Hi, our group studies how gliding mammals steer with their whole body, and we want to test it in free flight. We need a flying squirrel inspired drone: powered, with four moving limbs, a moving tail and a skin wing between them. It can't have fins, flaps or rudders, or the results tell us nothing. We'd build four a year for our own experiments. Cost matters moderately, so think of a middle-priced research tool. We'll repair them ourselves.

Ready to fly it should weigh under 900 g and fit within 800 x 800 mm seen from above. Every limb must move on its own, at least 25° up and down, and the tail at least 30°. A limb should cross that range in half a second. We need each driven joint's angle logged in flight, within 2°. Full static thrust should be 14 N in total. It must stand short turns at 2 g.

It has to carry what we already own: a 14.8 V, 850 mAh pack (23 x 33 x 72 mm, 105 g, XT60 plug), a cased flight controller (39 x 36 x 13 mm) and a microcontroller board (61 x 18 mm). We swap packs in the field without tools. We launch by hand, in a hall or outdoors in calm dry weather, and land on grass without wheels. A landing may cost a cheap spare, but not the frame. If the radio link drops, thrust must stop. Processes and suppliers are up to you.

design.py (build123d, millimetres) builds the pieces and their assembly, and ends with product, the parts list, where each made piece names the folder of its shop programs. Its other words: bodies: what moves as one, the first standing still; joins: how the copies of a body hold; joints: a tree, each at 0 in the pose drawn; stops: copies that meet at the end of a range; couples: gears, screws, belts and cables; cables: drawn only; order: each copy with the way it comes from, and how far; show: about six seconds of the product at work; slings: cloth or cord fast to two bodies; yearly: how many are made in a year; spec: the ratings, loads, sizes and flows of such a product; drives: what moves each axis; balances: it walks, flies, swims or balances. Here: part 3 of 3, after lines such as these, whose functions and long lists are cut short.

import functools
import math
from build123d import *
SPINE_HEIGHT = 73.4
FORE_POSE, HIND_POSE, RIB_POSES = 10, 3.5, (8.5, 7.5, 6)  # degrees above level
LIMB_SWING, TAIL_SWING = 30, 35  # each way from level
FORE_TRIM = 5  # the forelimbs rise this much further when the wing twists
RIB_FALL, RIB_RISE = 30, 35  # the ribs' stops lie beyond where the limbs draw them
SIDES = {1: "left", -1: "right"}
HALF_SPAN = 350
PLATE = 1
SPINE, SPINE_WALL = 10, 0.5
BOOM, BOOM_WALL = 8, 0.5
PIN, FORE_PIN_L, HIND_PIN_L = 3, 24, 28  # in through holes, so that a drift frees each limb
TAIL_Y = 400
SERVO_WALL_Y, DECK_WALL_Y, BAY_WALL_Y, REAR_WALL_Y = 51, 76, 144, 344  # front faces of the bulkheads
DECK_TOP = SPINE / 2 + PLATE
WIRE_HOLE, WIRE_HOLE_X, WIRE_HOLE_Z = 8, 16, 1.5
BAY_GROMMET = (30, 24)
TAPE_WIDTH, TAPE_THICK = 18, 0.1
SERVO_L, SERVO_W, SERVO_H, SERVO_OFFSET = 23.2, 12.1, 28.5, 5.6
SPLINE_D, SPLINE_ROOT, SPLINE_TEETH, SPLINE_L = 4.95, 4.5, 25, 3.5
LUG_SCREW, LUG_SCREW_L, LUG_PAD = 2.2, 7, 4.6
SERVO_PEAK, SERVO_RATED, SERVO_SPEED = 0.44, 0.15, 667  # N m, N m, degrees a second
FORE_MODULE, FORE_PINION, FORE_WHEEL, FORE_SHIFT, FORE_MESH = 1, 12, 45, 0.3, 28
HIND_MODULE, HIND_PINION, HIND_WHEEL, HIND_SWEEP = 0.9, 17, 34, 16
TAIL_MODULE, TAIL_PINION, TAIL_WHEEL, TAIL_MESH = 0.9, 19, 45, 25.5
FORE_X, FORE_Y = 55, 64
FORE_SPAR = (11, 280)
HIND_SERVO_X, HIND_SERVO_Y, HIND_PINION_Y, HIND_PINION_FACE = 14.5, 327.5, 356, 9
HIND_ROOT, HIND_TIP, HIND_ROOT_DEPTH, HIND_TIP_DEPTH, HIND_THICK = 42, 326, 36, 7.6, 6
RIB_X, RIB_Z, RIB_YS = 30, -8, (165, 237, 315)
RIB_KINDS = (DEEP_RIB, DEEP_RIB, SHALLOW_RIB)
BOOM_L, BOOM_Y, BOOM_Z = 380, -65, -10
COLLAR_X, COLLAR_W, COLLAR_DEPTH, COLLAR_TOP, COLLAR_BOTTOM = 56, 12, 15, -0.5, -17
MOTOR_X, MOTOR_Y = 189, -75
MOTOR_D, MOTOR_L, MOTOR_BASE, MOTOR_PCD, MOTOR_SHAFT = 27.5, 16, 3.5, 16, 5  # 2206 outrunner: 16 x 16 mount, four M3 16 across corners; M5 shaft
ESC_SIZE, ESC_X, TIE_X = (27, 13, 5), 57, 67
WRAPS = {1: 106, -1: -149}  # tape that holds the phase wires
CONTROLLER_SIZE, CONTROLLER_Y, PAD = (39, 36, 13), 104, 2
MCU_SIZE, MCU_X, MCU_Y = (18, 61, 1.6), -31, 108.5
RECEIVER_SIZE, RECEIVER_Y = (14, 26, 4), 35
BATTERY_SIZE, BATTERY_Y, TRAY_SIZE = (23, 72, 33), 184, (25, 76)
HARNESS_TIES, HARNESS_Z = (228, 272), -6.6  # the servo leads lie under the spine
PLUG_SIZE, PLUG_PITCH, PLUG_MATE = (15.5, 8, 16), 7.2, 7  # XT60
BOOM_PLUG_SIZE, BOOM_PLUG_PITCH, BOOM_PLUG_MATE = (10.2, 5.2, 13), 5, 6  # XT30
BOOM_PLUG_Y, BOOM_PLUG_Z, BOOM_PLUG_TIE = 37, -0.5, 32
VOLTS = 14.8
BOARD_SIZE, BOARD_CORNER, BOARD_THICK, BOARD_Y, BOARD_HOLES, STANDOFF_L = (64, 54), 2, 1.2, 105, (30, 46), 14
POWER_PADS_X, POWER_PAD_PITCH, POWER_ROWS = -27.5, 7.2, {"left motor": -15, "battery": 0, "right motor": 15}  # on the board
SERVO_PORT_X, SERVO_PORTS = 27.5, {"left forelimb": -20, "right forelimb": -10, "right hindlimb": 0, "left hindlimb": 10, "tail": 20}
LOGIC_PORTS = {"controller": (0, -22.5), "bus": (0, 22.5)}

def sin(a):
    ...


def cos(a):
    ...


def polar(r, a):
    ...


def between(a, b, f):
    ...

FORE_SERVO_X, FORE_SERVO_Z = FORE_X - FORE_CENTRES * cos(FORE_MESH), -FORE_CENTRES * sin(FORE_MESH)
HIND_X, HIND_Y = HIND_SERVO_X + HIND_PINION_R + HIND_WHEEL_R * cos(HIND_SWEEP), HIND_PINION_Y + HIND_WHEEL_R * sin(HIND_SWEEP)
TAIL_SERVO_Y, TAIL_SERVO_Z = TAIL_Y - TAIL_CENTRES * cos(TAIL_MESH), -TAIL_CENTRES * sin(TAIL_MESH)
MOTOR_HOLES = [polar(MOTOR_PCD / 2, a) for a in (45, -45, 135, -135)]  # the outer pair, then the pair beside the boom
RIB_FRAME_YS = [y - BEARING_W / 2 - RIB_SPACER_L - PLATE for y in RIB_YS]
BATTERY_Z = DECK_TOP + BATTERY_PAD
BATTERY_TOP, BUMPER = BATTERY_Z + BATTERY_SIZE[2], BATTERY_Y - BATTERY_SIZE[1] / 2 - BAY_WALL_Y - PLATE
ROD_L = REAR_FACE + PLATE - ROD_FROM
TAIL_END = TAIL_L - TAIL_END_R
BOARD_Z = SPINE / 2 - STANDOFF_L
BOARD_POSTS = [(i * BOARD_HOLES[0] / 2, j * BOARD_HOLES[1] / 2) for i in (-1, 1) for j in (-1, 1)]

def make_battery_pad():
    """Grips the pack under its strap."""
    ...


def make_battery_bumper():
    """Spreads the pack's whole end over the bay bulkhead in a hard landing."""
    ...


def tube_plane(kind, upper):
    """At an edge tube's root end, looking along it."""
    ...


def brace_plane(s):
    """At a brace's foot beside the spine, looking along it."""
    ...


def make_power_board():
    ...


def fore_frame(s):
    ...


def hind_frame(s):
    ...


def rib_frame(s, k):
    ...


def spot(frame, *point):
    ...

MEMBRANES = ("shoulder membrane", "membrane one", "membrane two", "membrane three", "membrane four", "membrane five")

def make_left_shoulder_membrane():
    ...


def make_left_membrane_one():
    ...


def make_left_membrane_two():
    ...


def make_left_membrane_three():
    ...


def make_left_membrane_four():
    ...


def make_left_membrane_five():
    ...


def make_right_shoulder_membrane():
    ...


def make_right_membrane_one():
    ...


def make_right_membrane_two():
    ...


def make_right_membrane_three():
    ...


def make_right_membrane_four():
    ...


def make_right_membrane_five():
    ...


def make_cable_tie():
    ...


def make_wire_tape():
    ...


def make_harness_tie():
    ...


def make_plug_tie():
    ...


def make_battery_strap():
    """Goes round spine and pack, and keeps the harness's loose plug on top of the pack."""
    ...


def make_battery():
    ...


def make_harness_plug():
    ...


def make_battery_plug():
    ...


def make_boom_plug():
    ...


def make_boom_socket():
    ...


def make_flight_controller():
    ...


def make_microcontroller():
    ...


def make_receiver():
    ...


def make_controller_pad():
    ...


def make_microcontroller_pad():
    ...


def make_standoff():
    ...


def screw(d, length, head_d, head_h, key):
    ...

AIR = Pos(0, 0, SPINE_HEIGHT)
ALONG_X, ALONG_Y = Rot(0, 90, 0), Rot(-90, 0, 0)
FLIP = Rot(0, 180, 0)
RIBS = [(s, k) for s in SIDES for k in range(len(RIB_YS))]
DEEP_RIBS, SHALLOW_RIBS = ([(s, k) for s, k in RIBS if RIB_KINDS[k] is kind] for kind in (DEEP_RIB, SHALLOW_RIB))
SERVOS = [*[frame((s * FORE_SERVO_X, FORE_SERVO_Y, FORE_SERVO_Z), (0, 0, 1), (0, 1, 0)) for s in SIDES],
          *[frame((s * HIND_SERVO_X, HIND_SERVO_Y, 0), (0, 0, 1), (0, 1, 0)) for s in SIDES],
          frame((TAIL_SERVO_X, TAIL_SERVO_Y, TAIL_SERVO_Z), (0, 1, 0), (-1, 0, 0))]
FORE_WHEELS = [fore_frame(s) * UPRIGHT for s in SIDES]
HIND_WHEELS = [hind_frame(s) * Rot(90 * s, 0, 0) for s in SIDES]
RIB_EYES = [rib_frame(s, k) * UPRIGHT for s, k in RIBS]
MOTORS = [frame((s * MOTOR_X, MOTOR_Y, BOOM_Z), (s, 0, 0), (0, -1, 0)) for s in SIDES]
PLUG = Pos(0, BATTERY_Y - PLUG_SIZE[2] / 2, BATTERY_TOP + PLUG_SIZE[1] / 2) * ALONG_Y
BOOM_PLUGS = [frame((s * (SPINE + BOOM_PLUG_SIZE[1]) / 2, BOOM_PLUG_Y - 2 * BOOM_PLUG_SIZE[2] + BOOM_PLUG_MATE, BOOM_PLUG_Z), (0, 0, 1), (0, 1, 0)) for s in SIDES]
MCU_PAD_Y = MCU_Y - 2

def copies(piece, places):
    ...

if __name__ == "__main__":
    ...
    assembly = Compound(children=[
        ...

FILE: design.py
        *copies(make_cable_tie(), [Pos(s * TIE_X, BOOM_Y, 0) for s in SIDES]),  # Cable tie
        *copies(make_wire_tape(), [Pos(WRAPS[s], BOOM_Y, BOOM_Z) for s in SIDES]),  # Wire tape

        AIR * Pos(0, BOARD_Y, BOARD_Z) * FLIP * make_power_board(),  # Power board-1
        *copies(make_standoff(), [Pos(x, BOARD_Y + y, BOARD_Z) for x, y in BOARD_POSTS]),  # Standoff
        *copies(screw(2, 6, 3.8, 2, 1.5), [Pos(x, BOARD_Y + y, z) * turn for z, turn in ((DECK_TOP, Rot()), (BOARD_Z - BOARD_THICK, FLIP)) for x, y in BOARD_POSTS]),  # Board screw
        AIR * Pos(0, CONTROLLER_Y, DECK_TOP) * make_controller_pad(),  # Controller pad-1
        AIR * Pos(0, CONTROLLER_Y, DECK_TOP + PAD) * make_flight_controller(),  # Flight controller-1
        AIR * Pos(MCU_X, MCU_PAD_Y, DECK_TOP) * make_microcontroller_pad(),  # Microcontroller pad-1
        AIR * Pos(MCU_X, MCU_Y, DECK_TOP + PAD) * Rot(0, 0, 180) * make_microcontroller(),  # Microcontroller-1
        AIR * Pos(0, RECEIVER_Y, SPINE / 2) * make_receiver(),  # Receiver-1
        AIR * Pos(0, BATTERY_Y, DECK_TOP) * make_battery_pad(),  # Battery pad-1
        AIR * Pos(0, BAY_WALL_Y + PLATE, (BATTERY_Z + BATTERY_TOP) / 2) * ALONG_Y * make_battery_bumper(),  # Battery bumper-1
        AIR * Pos(0, BATTERY_Y, BATTERY_Z) * make_battery(),  # Battery-1
        AIR * Pos(0, BATTERY_Y, 0) * Rot(0, 0, 90) * make_battery_strap(),  # Battery strap-1
        *copies(make_harness_tie(), [Pos(0, y, 0) * Rot(0, 0, 90) for y in HARNESS_TIES]),  # Harness tie
        AIR * PLUG * make_harness_plug(),  # Harness plug-1
        AIR * PLUG * Pos(0, 0, PLUG_SIZE[2] - PLUG_MATE) * make_battery_plug(),  # Battery plug-1
        *copies(make_boom_plug(), BOOM_PLUGS),  # Boom plug
        *copies(make_boom_socket(), [plug * Pos(0, 0, BOOM_PLUG_SIZE[2] - BOOM_PLUG_MATE) for plug in BOOM_PLUGS]),  # Boom socket
        AIR * Pos(0, BOOM_PLUG_TIE, 0) * Rot(0, 0, 90) * make_plug_tie(),  # Plug tie-1

        AIR * make_left_shoulder_membrane(),  # Left shoulder membrane-1
        AIR * make_left_membrane_one(),  # Left membrane one-1
        AIR * make_left_membrane_two(),  # Left membrane two-1
        AIR * make_left_membrane_three(),  # Left membrane three-1
        AIR * make_left_membrane_four(),  # Left membrane four-1
        AIR * make_left_membrane_five(),  # Left membrane five-1
        AIR * make_right_shoulder_membrane(),  # Right shoulder membrane-1
        AIR * make_right_membrane_one(),  # Right membrane one-1
        AIR * make_right_membrane_two(),  # Right membrane two-1
        AIR * make_right_membrane_three(),  # Right membrane three-1
        AIR * make_right_membrane_four(),  # Right membrane four-1
        AIR * make_right_membrane_five(),  # Right membrane five-1
    ])


# ================================================================ the product
def made(material, finish, *names, **more):
    return {name: {"folder": name.lower().replace(" ", "_"), "material": material, "finish": finish, **more} for name in names}


def world(*point):
    return [round(v, 3) for v in Vector(*point) + Vector(0, 0, SPINE_HEIGHT)]


def each(name, *numbers):
    return [f"{name}-{n}" for n in numbers]


def joined(how, first, *others):
    return [[first, other, how] for other in others]


def put(names, way=None, travel=30):
    names = [names] if isinstance(names, str) else names
    return {"put": names, "from": [round(v, 5) for v in Vector(way)], "travel": travel} if way else {"put": names}


def group(name, *steps):
    return {"group": name, "steps": list(steps)}


def way(place, *direction):
    return tuple(spot(place, *direction) - place.position)


CARBON = "phenolic laminate"
STRONG = "aluminium 7075-T6"
PRINTED = "PA12"
SKIN = "rubber NR"
BLACK, DARK, WHITE, GREEN, ORANGE, GREY = (f"{colour} plastic" for colour in ("#1b1b1d", "#3a3a3e", "#f7f7f5", "#9ccf9c", "#d9622b", "#b9c4d0"))
SERVO_UNIT = "serial bus servo STS3032 6 V, 0.44 N m, 12-bit magnetic encoder"
MOTOR_UNIT = "brushless outrunner motor 2206 1700 KV, 14.8 V 14 A"
UP, DOWN, FORWARD, AFT = (0, 0, 1), (0, 0, -1), (0, -1, 0), (0, 1, 0)

pieces = {
    **made(CARBON, BLACK, "Side plate", "Nose plate", "Servo bulkhead", "Deck bulkhead", "Bay bulkhead", "Rear bulkhead", "Rib frame", "Deck", "Battery tray",
           "Tail side", "Tail front plate", "Tail middle plate", "Tail rear plate", "Spine", "Brace", "Rib tube", "Tail edge"),
    **made(STRONG, "black anodised aluminium", "Forelimb spar", "Hindlimb spar", "Rib rod", "Rib stub", "Tail shaft"),
    **made(CARBON, DARK, "Boom"),
    **made(PRINTED, WHITE, "Left forelimb", "Right forelimb", "Hindlimb", "Nose rim", "Deep rib cap", "Shallow rib cap"),
    **made(PRINTED, GREEN, "Forelimb wheel", "Hindlimb wheel", "Tail wheel", "Rib eye", "Deep rib connector", "Shallow rib connector"),
    **made(PRINTED, ORANGE, "Forelimb pinion", "Hindlimb pinion", "Tail pinion", "Coupler"),
    **made(PRINTED, GREY, "Left shoulder bracket", "Right shoulder bracket", "Hind servo clamp", "Left hind fork", "Right hind fork",
           "Tail servo clamp", "Tail block", "Tail housing", "Shaft bush"),
    **made(PRINTED, DARK, "Boom joint", "Rib guide"),
    **made(PRINTED, BLACK, "Left boom collar", "Right boom collar", "Spine collar", "Motor mount", "Wire grommet"),
    **made("PET", WHITE, "Nose cover", "Hatch", "Rear cover", "Tail cover", flexible=True),
    **made("PET", "clear", "Belly cover", flexible=True),
    **made("foam", "#f3eedc plastic", "Deep rib core", "Shallow rib core"),
    **made("foam", DARK, "Controller pad", "Microcontroller pad", "Battery bumper"),
    **made("rubber", "black rubber", "Battery pad"),
    **made("aluminium 7075-T6", "aluminium", "Pinion shaft", "Forelimb spacer", "Hindlimb spacer", "Rib spacer"),
    **made("FR4", "green", "Power board"),
    **made(SKIN, WHITE, *[f"{side.title()} {name}" for side in SIDES.values() for name in MEMBRANES]),
    "Servo case": {"bought": SERVO_UNIT, "material": "aluminium", "finish": "#3aa0e0 paint", "grams": 19},
    "Servo output": {"bought": SERVO_UNIT, "material": "steel", "finish": "steel", "grams": 1,
                     "threads": [{"male": False, "d": 2, "pitch": 0.4, "from": [0, 0, SPLINE_L], "to": [0, 0, SPLINE_L - 5]}]},
    "Servo hub": {"bought": "aluminium servo hub, 25-tooth spline 4.95, hexagon 7", "material": "aluminium", "finish": "aluminium", "grams": 0.4},
    "Motor stator": {"bought": MOTOR_UNIT, "material": "aluminium", "finish": "#a8321e paint", "grams": 16,
                     "threads": [{"male": False, "d": 3, "pitch": 0.5, "from": [x, y, 0], "to": [x, y, MOTOR_BASE]} for x, y in MOTOR_HOLES]},
    "Motor bell": {"bought": MOTOR_UNIT, "material": "steel", "finish": "black paint", "grams": 11,
                   "threads": [{"male": True, "d": MOTOR_SHAFT, "pitch": 0.8, "from": [0, 0, MOTOR_L + 14], "to": [0, 0, MOTOR_L + 4]}]},
    "Left propeller": {"bought": "three-blade propeller 5 x 4.3 in, CCW", "material": "PC", "finish": "#55565a plastic", "grams": 3.8},
    "Right propeller": {"bought": "three-blade propeller 5 x 4.3 in, CW", "material": "PC", "finish": "#55565a plastic", "grams": 3.8},
    "Speed controller": {"bought": "brushless speed controller 14.8 V 30 A, sleeved", "material": "FR4", "finish": "#ddd6b0 plastic", "grams": 5},
    "Flight controller": {"bought": "flight controller Pixracer 5 V in its case, with gyroscope, accelerometer and barometer", "material": "ABS", "finish": "#77777b plastic", "grams": 15},
    "Microcontroller": {"bought": "microcontroller module Teensy 4.1, 5 V", "material": "FR4", "finish": "#5f7040 plastic", "grams": 7},

    "Receiver": {"bought": "radio receiver 2.4 GHz with ceramic aerial, 5 V", "material": "FR4", "finish": BLACK, "grams": 2},
    "Battery": {"bought": "lithium-polymer flight pack 4S 14.8 V 850 mAh 75C", "material": "PVC", "finish": "#f2cf5b plastic", "grams": 105},
    "Harness plug": {"bought": "XT60 plug, male, 60 A", "material": "PA6", "finish": "yellow plastic", "grams": 3.4},
    "Battery plug": {"bought": "XT60 plug, female, 60 A", "material": "PA6", "finish": "yellow plastic", "grams": 3.4},
    "Boom plug": {"bought": "XT30 plug, male, 30 A", "material": "PA6", "finish": "yellow plastic", "grams": 0.9},
    "Boom socket": {"bought": "XT30 plug, female, 30 A", "material": "PA6", "finish": "yellow plastic", "grams": 0.9},
    "Battery strap": {"bought": "hook-and-loop strap 16 mm", "material": "fabric", "finish": BLACK, "grams": 2},
    **{name: {"bought": "cable tie 2.5 mm", "material": "PA6", "finish": BLACK, "grams": 0.2, "flexible": True} for name in ("Cable tie", "Harness tie", "Plug tie")},
    "Lug screw": {"bought": "thread-forming screw for plastics 2.2 x 7, blunt, T6", "material": "steel", "finish": "zinc steel", "grams": 0.25,
                  "threads": [{"male": True, "d": LUG_SCREW, "pitch": -0.98, "from": [0, 0, 0], "to": [0, 0, -LUG_SCREW_L]}]},
    "Wire tape": {"bought": "cloth tape 18 mm, black", "material": "fabric", "finish": BLACK, "grams": 0.2},
    "Hatch tape": {"bought": "cloth tape 18 mm, white", "material": "fabric", "finish": WHITE, "grams": 0.2},
    "Standoff": {"bought": "nylon hexagon standoff M2 x 14", "material": "PA6", "finish": BLACK, "grams": 0.2,
                 "threads": [{"male": False, "d": 2, "pitch": 0.4, "from": [0, 0, 0], "to": [0, 0, STANDOFF_L]}]},
    **{name: {"bought": size} for name, size in {
        "Inner ring": "BEARING 683", "Outer ring": "BEARING 683", "Shaft inner ring": "BEARING 684", "Shaft outer ring": "BEARING 684",
        "Forelimb pin": f"ISO2338 3x{FORE_PIN_L}", "Hindlimb pin": f"ISO2338 3x{HIND_PIN_L}", "Pinion screw": "ISO4762 M2x5", "Board screw": "ISO4762 M2x6",
        "Clamp screw": "ISO4762 M2x12", "Clamp nut": "ISO4032 M2", "Collar screw": "ISO4762 M2x16", "Collar nut": "ISO4032 M2",
        "Motor screw": "ISO4762 M3x6", "Long motor screw": "ISO4762 M3x20", "Propeller nut": "ISO7040 M5"}.items()},
}

bodies, joins, joints, couples, drives, stops, slings = {"fuselage": ["Spine-1"]}, [], [], [], [], [], []
CROSS_PLATES = ["Nose plate-1", "Servo bulkhead-1", "Deck bulkhead-1", "Bay bulkhead-1", "Rear bulkhead-1", "Deck-1"]
RIB_FRAMES = each("Rib frame", 1, 2, 3)
TAIL_PLATES = ["Tail front plate-1", "Tail middle plate-1", "Tail rear plate-1"]
COVERS = ["Nose cover-1", "Rear cover-1", "Belly cover-1"]


def hinge(name, moves, at, axis, swing=None, pose=0, trim=0, **more):
    bodies[name] = moves
    joints.append({"name": name, "type": "hinge", "on": "fuselage", "moves": name, "at": world(at), "axis": [round(v, 6) for v in axis],
                   **({"range": [-swing - pose, swing + trim - pose]} if swing else {}), **more})


def geared(name, servo, turning, axis, ratio, wheel):
    """A servo drives the joint of that name; of what turns with its hub, the first sits on the hub and the last is the pinion."""
    hinge(f"{name} servo", [f"Servo output-{servo}", f"Servo hub-{servo}", f"Pinion screw-{servo}", *turning], SERVOS[servo - 1].position, axis)
    joins.append([turning[0], f"Servo hub-{servo}", "glue"])
    couples.append({"follows": f"{name} servo", "drive": name, "ratio": -ratio, "between": [turning[-1], wheel]})
    drives.append({"joint": name, "by": [f"Servo case-{servo}", f"Servo output-{servo}"], "rated": round(SERVO_RATED * ratio, 2),
                   "peak": round(SERVO_PEAK * ratio, 2), "speed": round(SERVO_SPEED / ratio), "brake": False})


def rib_copies(s, k):
    """Number of a rib, and its connector, core and cap."""
    kind, among = ("Deep", DEEP_RIBS) if (s, k) in DEEP_RIBS else ("Shallow", SHALLOW_RIBS)
    return RIBS.index((s, k)) + 1, *(f"{kind} rib {part}-{among.index((s, k)) + 1}" for part in ("connector", "core", "cap"))


hinge("tail", ["Tail shaft-1", "Tail wheel-1", "Tail edge-1", *TAIL_PLATES, *each("Tail side", 1, 2), *each("Shaft bush", 1, 2), *each("Tail cover", 1, 2), *each("Inner ring", 15, 16)],
      (0, TAIL_Y, 0), (1, 0, 0), TAIL_SWING, lifted=True)
geared("tail", 5, ["Tail pinion-1"], (1, 0, 0), TAIL_WHEEL / TAIL_PINION, "Tail wheel-1")
# Pinion, motor, clamp and collar screws go in with threadlocker; the clamp and collar screws take 0.04 N m.
# The frame goes together dry; glue is wicked in once the side plates' mortises have set every cross plate.
joins += [*joined("glue", "Spine-1", *CROSS_PLATES, "Battery tray-1", "Hind servo clamp-1", "Tail servo clamp-1", "Tail block-1", "Receiver-1"),
          *joined("clamp", "Boom joint-1", "Spine-1"), *joined("glue", "Boom joint-1", "Boom-1"),
          *joined("glue", "Tail wheel-1", "Tail shaft-1", *TAIL_PLATES[:2]), *joined("glue", "Tail edge-1", *each("Tail cover", 1, 2)),
          *joined("glue", "Bay bulkhead-1", "Wire grommet-3", "Battery bumper-1"), *joined("glue", "Nose plate-1", *each("Wire grommet", 1, 2)), *joined("tie", "Spine-1", *each("Harness tie", 1, 2)),
          *joined("glue", "Controller pad-1", "Deck-1", "Flight controller-1"), *joined("glue", "Microcontroller pad-1", "Deck-1", "Microcontroller-1"),
          *joined("tie", "Battery strap-1", "Battery-1", "Spine-1", "Harness plug-1"), *joined("glue", "Battery pad-1", "Battery tray-1"), *joined("press", "Battery plug-1", "Harness plug-1"),
          *joined("tie", "Plug tie-1", "Receiver-1", *each("Boom socket", 1, 2)),
          *joined("glue", "Hatch tape-1", "Hatch-1", "Nose cover-1"), *joined("glue", "Hatch tape-2", "Hatch-1", "Rear cover-1")]

for n, (s, side) in enumerate(SIDES.items(), 1):
    hand, lifting, plate, bracket = side.title(), (0, -s, 0), f"Side plate-{n}", f"{side.title()} shoulder bracket-1"
    fore_rings, hind_rings = (2 * n - 1, 2 * n), (2 * n + 3, 2 * n + 4)
    hinge(f"{side} forelimb", [f"Forelimb wheel-{n}", f"Forelimb spar-{n}", f"{hand} forelimb-1", *each("Outer ring", *fore_rings)],
          (s * FORE_X, FORE_Y, 0), lifting, LIMB_SWING, FORE_POSE, FORE_TRIM, lifted=True)
    geared(f"{side} forelimb", n, [f"Forelimb pinion-{n}"], lifting, FORE_WHEEL / FORE_PINION, f"Forelimb wheel-{n}")
    hinge(f"{side} hindlimb", [f"Hindlimb wheel-{n}", f"Hindlimb spar-{n}", f"Hindlimb-{n}", *each("Outer ring", *hind_rings)],
          (s * HIND_X, HIND_Y, 0), (sin(HIND_SWEEP), -s * cos(HIND_SWEEP), 0), LIMB_SWING, HIND_POSE, lifted=True)
    geared(f"{side} hindlimb", n + 2, [f"Coupler-{n}", f"Pinion shaft-{n}", f"Shaft inner ring-{n}", f"Hindlimb pinion-{n}"], lifting, HIND_WHEEL / HIND_PINION, f"Hindlimb wheel-{n}")
    hinge(f"{side} propeller", [f"Motor bell-{n}", f"{hand} propeller-1", f"Propeller nut-{n}"], MOTORS[n - 1].position, lifting)
    drives.append({"joint": f"{side} propeller", "by": [f"Motor stator-{n}", f"Motor bell-{n}"], "rated": 0.05, "peak": 0.08, "speed": 126000, "brake": False})  # 21,000 rpm
    joins += [*joined("glue", plate, *CROSS_PLATES, *RIB_FRAMES, *COVERS, f"Nose rim-{n}", f"Tail housing-{n}", f"{hand} hind fork-1", bracket),
              *joined("glue", f"Nose rim-{n}", "Nose cover-1"), *joined("press", f"Boom plug-{n}", f"Boom socket-{n}"),
              *joined("glue", bracket, "Servo bulkhead-1", "Deck bulkhead-1"), *joined("press", f"Forelimb pin-{n}", bracket),
              *joined("press", f"Forelimb wheel-{n}", *each("Outer ring", *fore_rings)), *joined("glue", f"Forelimb spar-{n}", f"Forelimb wheel-{n}", f"{hand} forelimb-1"),
              *joined("glue", "Rear bulkhead-1", f"{hand} hind fork-1"), *joined("glue", "Tail servo clamp-1", f"{hand} hind fork-1"),
              *joined("press", f"{hand} hind fork-1", f"Hindlimb pin-{n}", f"Shaft outer ring-{n}"),
              *joined("glue", f"Pinion shaft-{n}", f"Coupler-{n}", f"Hindlimb pinion-{n}", f"Shaft inner ring-{n}"),
              *joined("press", f"Hindlimb wheel-{n}", *each("Outer ring", *hind_rings)), *joined("glue", f"Hindlimb spar-{n}", f"Hindlimb wheel-{n}", f"Hindlimb-{n}"),
              *joined("glue", f"Tail side-{n}", *TAIL_PLATES, f"Shaft bush-{n}", *each("Tail cover", 1, 2)), *joined("glue", f"Shaft bush-{n}", "Tail shaft-1"),
              *joined("press", f"Tail housing-{n}", f"Outer ring-{14 + n}"), *joined("glue", "Tail shaft-1", f"Inner ring-{14 + n}"),
              *joined("glue", "Boom-1", f"{hand} boom collar-1", f"Motor mount-{n}", f"Wire tape-{n}"), *joined("glue", f"Brace-{n}", f"{hand} boom collar-1", "Spine collar-1"),
              *joined("glue", f"Speed controller-{n}", f"{hand} boom collar-1"), *joined("tie", f"Cable tie-{n}", f"Speed controller-{n}", "Boom-1")]
    members = [("fuselage", [plate]), (f"{side} forelimb", [f"{hand} forelimb-1"])]
    for k, pose in enumerate(RIB_POSES):
        r, connector, core, cap = rib_copies(s, k)
        rib, tubes = f"{side} rib {k + 1}", each("Rib tube", 2 * r - 1, 2 * r)
        hinge(rib, [f"Rib eye-{r}", f"Outer ring-{8 + r}", f"Rib stub-{r}", connector, core, cap, *tubes], rib_frame(s, k).position, lifting, RIB_FALL, pose, RIB_RISE - RIB_FALL, holds_by="load", lifted=True)
        stops += [{"joint": rib, "at": end - pose, "between": [f"Rib stub-{r}", f"Rib guide-{r}"]} for end in (RIB_RISE, -RIB_FALL)]
        joins += [*joined("glue", plate, f"Rib guide-{r}"), *joined("glue", f"Rib rod-{n}", *each("Rib spacer", 2 * r - 1, 2 * r)),
                  *joined("glue", RIB_FRAMES[k], f"Rib spacer-{2 * r - 1}"), *joined("press", f"Rib eye-{r}", f"Outer ring-{8 + r}"),
                  *joined("glue", f"Rib stub-{r}", f"Rib eye-{r}", connector), *joined("glue", connector, core, *tubes), *joined("glue", cap, core, *tubes), *joined("glue", core, *tubes)]
        members.append((rib, tubes))
    members += [(f"{side} hindlimb", [f"Hindlimb-{n}"]), ("tail", each("Tail cover", 1, 2))]
    films = [f"{hand} {name}-1" for name in MEMBRANES]
    for film, front, back in zip(films, members, members[1:]):
        slings.append([film, front[0], back[0]])
        joins += joined("glue", film, *dict.fromkeys((*front[1], *back[1], plate)))
    joins += [[a, b, "glue"] for a, b in zip(films, films[1:])]


def with_bearings(name, wheel, place, first_ring, spacer):
    a, b = ([f"Inner ring-{k}", f"Outer ring-{k}"] for k in (first_ring, first_ring + 1))
    return group(name, put(wheel), put(a, way(place, 0, 0, 1), 8), put(spacer, way(place, 0, 0, -1), 8), put(b, way(place, 0, 0, -1), 8))


def servo_steps(k, on_hub):
    back, out = way(SERVOS[k - 1], 0, 0, -1), way(SERVOS[k - 1], 0, 0, 1)
    return (put([f"Servo case-{k}", f"Servo output-{k}"], back, 30), put(each("Lug screw", 2 * k - 1, 2 * k), back, 30),
            put(f"Servo hub-{k}", out, 6), put(f"Pinion screw-{k}", out, 8), put(on_hub, out, 8))


order = [
    put("Spine-1"),
    put("Bay bulkhead-1", FORWARD, 230),
    put("Battery tray-1", UP, 60),
    put("Deck-1", UP, 60),
    put(each("Standoff", 1, 2, 3, 4), DOWN, 40),
    put(each("Board screw", 1, 2, 3, 4), UP, 60),
    put("Power board-1", DOWN, 40),
    put(each("Board screw", 5, 6, 7, 8), DOWN, 40),
    put("Deck bulkhead-1", FORWARD, 160),
    group("forelimb drive", put("Servo bulkhead-1"), put(["Left shoulder bracket-1", "Right shoulder bracket-1"], AFT, 10),
          *servo_steps(1, "Forelimb pinion-1"), *servo_steps(2, "Forelimb pinion-2")),
    put("@forelimb drive", FORWARD, 160),
    put("Nose plate-1", FORWARD, 85),
    put(each("Wire grommet", 1, 2, 3), AFT, 5),
    group("hindlimb drive", put("Hind servo clamp-1"), *servo_steps(3, "Coupler-1"), *servo_steps(4, "Coupler-2")),
    put("@hindlimb drive", AFT, 110),
]
rod_steps = [put("Rib frame-1"), put(each("Rib rod", 1, 2), AFT, 25)]
for k in range(len(RIB_YS)):
    pair = [RIBS.index((s, k)) + 1 for s in SIDES]
    order += [group(f"rib pivot {r}", put(f"Rib eye-{r}"), put([f"Inner ring-{8 + r}", f"Outer ring-{8 + r}"], way(RIB_EYES[r - 1], 0, 0, 1), 10)) for r in pair]
    rod_steps += [*[put(RIB_FRAMES[k], AFT, ROD_L)] * (k > 0), put([f"Rib spacer-{2 * r - 1}" for r in pair], AFT, ROD_L),
                  *[put(f"@rib pivot {r}", AFT, ROD_L) for r in pair], put([f"Rib spacer-{2 * r}" for r in pair], AFT, ROD_L)]
order += [group("rib rods", *rod_steps), {"put": ["@rib rods"], "path": [[0, 3, 0], [0, 0, -40]]}]
order.append(put("Rear bulkhead-1", AFT, 60))
for n, (s, side) in enumerate(SIDES.items(), 1):
    order += [group(f"{side} fork", put(f"{side.title()} hind fork-1"), put([f"Shaft inner ring-{n}", f"Shaft outer ring-{n}"], FORWARD, 10),
                    put(f"Pinion shaft-{n}", FORWARD, 30), put(f"Hindlimb pinion-{n}", AFT, 30)),
              put(f"@{side} fork", AFT, 70)]
order += [
    group("tail drive", put(["Tail servo clamp-1", "Tail block-1"]), *servo_steps(5, "Tail pinion-1")),
    put("@tail drive", AFT, 45),
    put(["Controller pad-1", "Microcontroller pad-1", "Receiver-1"], UP, 60),
    put(["Flight controller-1", "Microcontroller-1"], UP, 60),
    put(["Battery pad-1", "Battery bumper-1"], UP, 60),
    put("Battery-1", UP, 60),
    put("Harness plug-1", UP, 30),
    *[put(f"Boom socket-{n}", (s, 0, 0), 10) for n, s in enumerate(SIDES, 1)],
    {"put": ["Battery strap-1", "Plug tie-1", *each("Harness tie", 1, 2)], "in_place": "wound"},
    put("Battery plug-1", AFT, 15),
    put(each("Boom plug", 1, 2), FORWARD, 8),
    group("tail frame", put("Tail side-1"), put(TAIL_PLATES, (-1, 0, 0), 10), put("Tail side-2", (-1, 0, 0), 10), put("Tail wheel-1", FORWARD, 80),
          *[put(f"Shaft bush-{n}", (-s, 0, 0), 5) for n, s in enumerate(SIDES, 1)],
          put("Tail cover-2", DOWN, 20), put("Tail edge-1", UP, 20), put("Tail cover-1", UP, 20)),
]
for n, (s, side) in enumerate(SIDES.items(), 1):
    order += [group(f"{side} side", put(f"Side plate-{n}"), put(f"Nose rim-{n}", (-s, 0, 0), 10), put(each("Rib guide", 3 * n - 2, 3 * n - 1, 3 * n), (s, 0, 0), 10)),
              put(f"@{side} side", (s, 0, 0), 60),
              with_bearings(f"{side} fore wheel", f"Forelimb wheel-{n}", FORE_WHEELS[n - 1], 2 * n - 1, f"Forelimb spacer-{n}"),
              put(f"@{side} fore wheel", (s * cos(FORE_MESH), 0, sin(FORE_MESH)), 50), put(f"Forelimb pin-{n}", FORWARD, 30),
              with_bearings(f"{side} hind wheel", f"Hindlimb wheel-{n}", HIND_WHEELS[n - 1], 2 * n + 3, f"Hindlimb spacer-{n}"),
              put(f"@{side} hind wheel", (s * cos(HIND_SWEEP), sin(HIND_SWEEP), 0), 40), put(f"Hindlimb pin-{n}", way(HIND_WHEELS[n - 1], 0, 0, -1), 30)]
order += [put("@tail frame", (0, cos(TAIL_MESH), sin(TAIL_MESH)), 50), put("Tail shaft-1", (1, 0, 0), 110)]
for n, (s, side) in enumerate(SIDES.items(), 1):
    fore, hind = way(fore_frame(s), 1, 0, 0), way(hind_frame(s), 1, 0, 0)
    order += [group(f"{side} tail bearing", put(f"Tail housing-{n}"), put([f"Inner ring-{14 + n}", f"Outer ring-{14 + n}"], (s, 0, 0), 10)), put(f"@{side} tail bearing", (s, 0, 0), 15),
              put(f"Forelimb spar-{n}", fore, 30), put(f"{side.title()} forelimb-1", fore, 280), put(f"Hindlimb spar-{n}", hind, 30), put(f"Hindlimb-{n}", hind, 300)]
    for k in range(len(RIB_YS)):
        r, connector, core, cap = rib_copies(s, k)
        out = way(rib_frame(s, k), 1, 0, 0)
        order += [group(f"rib {r}", put(connector), put(core, out, 15), put(cap, out, 10),
                        *[put(f"Rib tube-{2 * r - 1 + upper}", way(rib_frame(s, k) * Location(tube_plane(RIB_KINDS[k], upper)), 0, 0, 1), 280) for upper in (0, 1)]),
                  put(f"Rib stub-{r}", out, 30), put(f"@rib {r}", out, 20)]
order += [put("Belly cover-1", DOWN), put("Nose cover-1", FORWARD, 230), put("Rear cover-1", UP), put("Hatch-1", UP), put(each("Hatch tape", 1, 2), UP), put("Spine collar-1", FORWARD, 80)]
boom_steps = [put("Boom-1"), put("Boom joint-1", (1, 0, 0), 210)]
for n, (s, side) in enumerate(SIDES.items(), 1):
    order.append(group(f"{side} motor", put(f"Motor mount-{n}"), put([f"Motor stator-{n}", f"Motor bell-{n}"], FORWARD, 15),
                       put([*each("Motor screw", 2 * n - 1, 2 * n), *each("Long motor screw", 2 * n - 1, 2 * n)], AFT)))
    boom_steps += [put(f"{side.title()} boom collar-1", (s, 0, 0), 150), put(f"@{side} motor", (s, 0, 0), 25)]
order += [group("boom", *boom_steps), put("@boom", FORWARD, 30), put(each("Clamp screw", 1, 2), (1, 0, 0), 20), put(each("Clamp nut", 1, 2), (-1, 0, 0), 10),
          put("Collar screw-1", UP, 20), put("Collar nut-1", DOWN, 10),
          *[put(f"Brace-{n}", tuple(brace_plane(s).z_dir), 85) for n, s in enumerate(SIDES, 1)], put(each("Speed controller", 1, 2), UP),
          {"put": [*each("Cable tie", 1, 2), *each("Wire tape", 1, 2)], "in_place": "wound"},
          *[{"put": [sling[0]], "in_place": "wound"} for sling in slings[::-1]],
          put(["Left propeller-1", "Right propeller-1"], FORWARD, 20), put(each("Propeller nut", 1, 2), FORWARD, 15)]


def morph(seconds, turns, left, right, tail):
    """Both wings' fore and hind limbs in degrees above level; the skin draws the ribs along between them."""
    move = {"tail": tail}
    for side, (fore, hind) in zip(SIDES.values(), (left, right)):
        move |= {f"{side} forelimb": fore - FORE_POSE, f"{side} hindlimb": hind - HIND_POSE, f"{side} propeller": 360 * turns}
        for k, share in enumerate((0.22, 0.43, 0.64)):
            move[f"{side} rib {k + 1}"] = round(between(fore - FORE_POSE, hind - HIND_POSE, share), 1)
    return {"move": move, "seconds": seconds}


show = [morph(1.2, 3, (-20, 10), (34, 8), 0), morph(1.5, 7, (34, 8), (-20, 10), 0), morph(1.2, 10, (28, -12), (28, -12), -20),
        morph(1.2, 13, (-10, 26), (-10, 26), 33), morph(1, 16, (FORE_POSE, HIND_POSE), (FORE_POSE, HIND_POSE), 0)]

# Rails and circuits
#   14.8 V, 33 A peak: battery -> XT60 (the main isolator, on a pigtail that lifts out of the hatch) -> 2 mm2 wire -> power board ->
#       a 20 A fuse, 0.75 mm2 wire and an XT30 in the nose to each speed controller, 14 A; three phase wires from each to its motor.
#       Their throttle leads plug into the flight controller, which cuts both on the radio's kill switch, on loss of signal or at
#       3.3 V a cell; the servos stay alive for the glide. Like all flight packs the battery has no protection board: every branch
#       is fused, and it is taken out to be charged.
#   6 V, two fused rails of 4 A on the power board: one for the forelimb servos, one for hindlimbs and tail, 1.2 A each at
#       stall. One flat three-wire lead to each servo brings its supply and the half-duplex bus, which also reads its encoder.
#   5 V, 2 A, fused, on the power board: flight controller (with the battery's voltage for it to measure, and on to the receiver) and
#       microcontroller, which drives the bus through the board's buffers and takes its commands by a serial lead.
def cable(d, finish, start, *points, end):
    """A lead through the points given, which leaves along start and arrives along end."""
    points = [Vector(p) for p in points]
    ways = [Vector(start), *[(b - a).normalized() + (c - b).normalized() for a, b, c in zip(points, points[1:], points[2:])], Vector(end)]
    return {"d": d, "finish": finish, "through": [["fuselage", world(p), [round(v, 3) for v in w.normalized()]] for p, w in zip(points, ways)]}


def lead(start, *points, end):
    """Ground, supply and signal, side by side."""
    middle, slant = cable(CORE, RED_WIRE, start, *points, end=end), Vector(1, 0.3, -1)
    aside = lambda p, w, k: [round(v, 3) for v in Vector(p) + (slant - Vector(w) * slant.dot(Vector(w))).normalized() * (k * CORE)]
    return [{"d": CORE, "finish": finish, "through": [[body, aside(p, w, k), w] for body, p, w in middle["through"]]}
            for k, finish in ((-1, BLACK_WIRE), (0, RED_WIRE), (1, SIGNAL_WIRE))]


def on_board(u, v, parts_side=True):
    return -u, BOARD_Y + v, BOARD_Z - BOARD_THICK * parts_side


def along_spine(x):
    front, back = HARNESS_TIES
    return (x, front - 14, HARNESS_Z - 0.8), (x, front, HARNESS_Z), (x, back, HARNESS_Z), (x + 0.3, back + 6, HARNESS_Z - 0.3)


def sided(s, *points):
    return [(s * x, y, z) for x, y, z in points]


RED_WIRE, BLACK_WIRE, SIGNAL_WIRE = "red rubber", "black rubber", "#c9a227 rubber"
CORE = 0.9
BATTERY_END, ESC_Z = BATTERY_Y + BATTERY_SIZE[1] / 2, COLLAR_TOP + ESC_SIZE[2] / 2
_, PLUG_FRONT, PLUG_Z = PLUG.position
BOOM_PLUG_X, BOOM_PLUG_FRONT, _ = BOOM_PLUGS[0].position
ESC_IN, ESC_OUT = ESC_X - ESC_SIZE[0] / 2, ESC_X + ESC_SIZE[0] / 2
SOCKET_Z, SOCKET_FRONT, SOCKET_BACK = DECK_TOP + PAD + CONTROLLER_SIZE[2] / 2, CONTROLLER_Y - CONTROLLER_SIZE[1] / 2 + 1, CONTROLLER_Y + CONTROLLER_SIZE[1] / 2 - 1
MCU_PINS, MCU_TOP = MCU_X + MCU_SIZE[0] / 2 - 1.3, DECK_TOP + PAD + MCU_SIZE[2]
cables = []
for pole, finish in ((1, RED_WIRE), (-1, BLACK_WIRE)):
    x, u, (hole_x, hole_z) = pole * PLUG_PITCH / 2, POWER_PADS_X + POWER_PAD_PITCH * (pole < 0), BAY_GROMMET
    cables += [cable(3.4, finish, AFT, (x, BATTERY_END, 19), (x, BATTERY_END + 13, 31), (x, BATTERY_END - 2, PLUG_Z - 0.5), (x, PLUG_FRONT + 2 * PLUG_SIZE[2] - PLUG_MATE, PLUG_Z), end=FORWARD),
               cable(3.4, finish, FORWARD, (x, PLUG_FRONT, PLUG_Z), (17, 162 + x / 2, PLUG_Z), (33 - x / 2, 178, 40 + x / 2), (hole_x + x, 189, 28), (hole_x + x, 176, 17), (hole_x + x, 156, hole_z - 1),
                     (hole_x + x, BAY_WALL_Y, hole_z), (hole_x + x - 1.5, 116, 20), (27 + 2.5 * pole, 106, 5), on_board(u, POWER_ROWS["battery"], False), end=DOWN)]
    for s, side in SIDES.items():
        pad, x, z = on_board(u, POWER_ROWS[f"{side} motor"]), WIRE_HOLE_X + 1.25 * pole, BOOM_PLUG_Z + pole * BOOM_PLUG_PITCH / 2
        below = [(pad[0] - 2, pad[1] - 5, -19)] if s > 0 else [(pad[0] - 8, pad[1] - 5, -23), (-2, 97 + 3 * pole, -25)]
        cables += [cable(2.3, finish, DOWN, pad, *below, *sided(s, (x + pole, DECK_WALL_Y, -19), (x - 3, SERVO_WALL_Y + 2, z - 4), (BOOM_PLUG_X, BOOM_PLUG_Y, z)), end=FORWARD),
                   cable(2.3, finish, FORWARD, *sided(s, (BOOM_PLUG_X, BOOM_PLUG_FRONT, z), (x - 1.5, 1, 0.8), (x, -12, 0.8), (x, -36, 1.5),
                                                      (x + 8, BOOM_Y + 7 + 2 * pole, ESC_Z), (ESC_IN, BOOM_Y + 3 * pole, ESC_Z)), end=(s, 0, 0))]
for s, side in SIDES.items():
    wrap, deck = abs(WRAPS[s]), BOOM_Z + BOOM / 2 + 0.9
    for k in (-1, 0, 1):
        y, (dx, dz) = BOOM_Y + 1.7 * k, polar(MOTOR_D / 2, 155 - 9 * k)
        loop = [(138, y - 1, deck + 4 + k), (158, y - 7, deck + 11 + k)] if wrap < 120 else []
        cables.append(cable(1.6, BLACK_WIRE, (s, 0, 0), *sided(s, (ESC_OUT, BOOM_Y + 3 * k, ESC_Z), (wrap - 18 if loop else 95, y, deck + 0.6), (wrap - TAPE_WIDTH / 2, y, deck), (wrap + TAPE_WIDTH / 2, y, deck),
                                                               *loop, (MOTOR_X + dx, MOTOR_Y - MOTOR_BASE / 2, BOOM_Z + dz)), end=(s, -0.4, -0.3)))
    cables.append(cable(1, SIGNAL_WIRE, FORWARD, *sided(s, (3, SOCKET_FRONT, SOCKET_Z), (12, 68, 14), (16, SERVO_WALL_Y, 11), (WIRE_HOLE_X, 14, 3.3), (WIRE_HOLE_X, -6, 3.3), (WIRE_HOLE_X, -36, 4),
                                                        (24, BOOM_Y + 7, 4), (ESC_IN, BOOM_Y, ESC_Z + 1)), end=(s, 0, 0)))
    port = on_board(SERVO_PORT_X, SERVO_PORTS[f"{side} forelimb"])
    cables += lead(DOWN, port, (port[0] + 5, port[1] - 2, -25), *([(2, 83, -28)] if s > 0 else []),
                   *sided(s, (11.5, DECK_WALL_Y, -24), (11.5, SERVO_WALL_Y, -20.5), (15, 39, -22), (25, 36, -24), (FORE_SERVO_X, 36, FORE_SERVO_Z + SERVO_OFFSET - SERVO_L / 2)), end=UP)
    port = on_board(SERVO_PORT_X, SERVO_PORTS[f"{side} hindlimb"])
    cables += lead(DOWN, port, (port[0] + 4, port[1] + 4, -26), *([(6, 131, -28)] if s > 0 else []),
                   *sided(s, (17, BAY_WALL_Y - 3, -15), (14, RIB_FRAME_YS[0], -9.5), *along_spine(3), (HIND_SERVO_X - 3, 293, -14), (HIND_SERVO_X, 302, SERVO_OFFSET - SERVO_L / 2)), end=UP)
cables += [
    *lead(DOWN, on_board(SERVO_PORT_X, SERVO_PORTS["tail"]), (-22, 129, -24), (-12, BAY_WALL_Y - 1, -17), (-8, RIB_FRAME_YS[0], -10), *along_spine(0),
          (1, RIB_FRAME_YS[2], -9.5), (3, 326, -14), (9, REAR_WALL_Y, -15.5),
          (18, TAIL_SERVO_Y + SERVO_OFFSET - SERVO_L / 2, TAIL_SERVO_Z), end=AFT),
    *lead(DOWN, on_board(*LOGIC_PORTS["controller"]), (7, 84, -23), (29, 90, -24), (36, 95, -12), (35, 96, 5), (28, 89, 14), (16, 80, SOCKET_Z), (9, SOCKET_FRONT, SOCKET_Z), end=AFT),
    *lead(DOWN, on_board(*LOGIC_PORTS["bus"]), (7, 126, -23), (29, 121, -24), (36.5, 116, -12), (36, 115, 5), (30, 124, 13), (4, 133, 14), (-17, 131, 17), (MCU_PINS, 128, MCU_TOP), end=DOWN),
    *lead(AFT, (-8, SOCKET_BACK, SOCKET_Z), (-14, 127, 16), (-23, 122, 17), (MCU_PINS, 116, MCU_TOP), end=DOWN),
    *lead((-1, 0, 0), (-RECEIVER_SIZE[0] / 2, RECEIVER_Y + 6, 7), (-12, SERVO_WALL_Y, 9), (-10, DECK_WALL_Y - 2, 13), (-9, SOCKET_FRONT, SOCKET_Z), end=AFT),
]

# Full thrust, and at each tip what the stalled servo gives
STALL = {drive["joint"]: 1000 * drive["peak"] for drive in drives}
loads = [{"on": "Tail edge-1", "newtons": round(STALL["tail"] / TAIL_END, 1), "way": list(UP)}]
for n, (s, side) in enumerate(SIDES.items(), 1):
    loads.append({"on": f"Motor mount-{n}", "newtons": 7, "way": list(FORWARD)})
    for limb, copy, place, reach in (("forelimb", f"{side.title()} forelimb-1", fore_frame(s), FORE_SPAR[1]), ("hindlimb", f"Hindlimb-{n}", hind_frame(s), HIND_TIP)):
        loads.append({"on": copy, "newtons": round(STALL[f"{side} {limb}"] / reach, 1), "way": list(UP), "at": world(spot(place, reach, 0, 0))})

product = {
    "name": "Squirrel-inspired morphing drone",
    "yearly": 4,
    "balances": True,
    "pieces": pieces,
    "bodies": bodies,
    "joins": joins,
    "joints": joints,
    "stops": stops,
    "couples": couples,
    "drives": drives,
    "slings": slings,
    "cables": cables,
    "order": order,
    "show": show,
    "spec": {"grams": 689, "size": [2 * HALF_SPAN, None, None], "volts": VOLTS, "loads": loads},
}
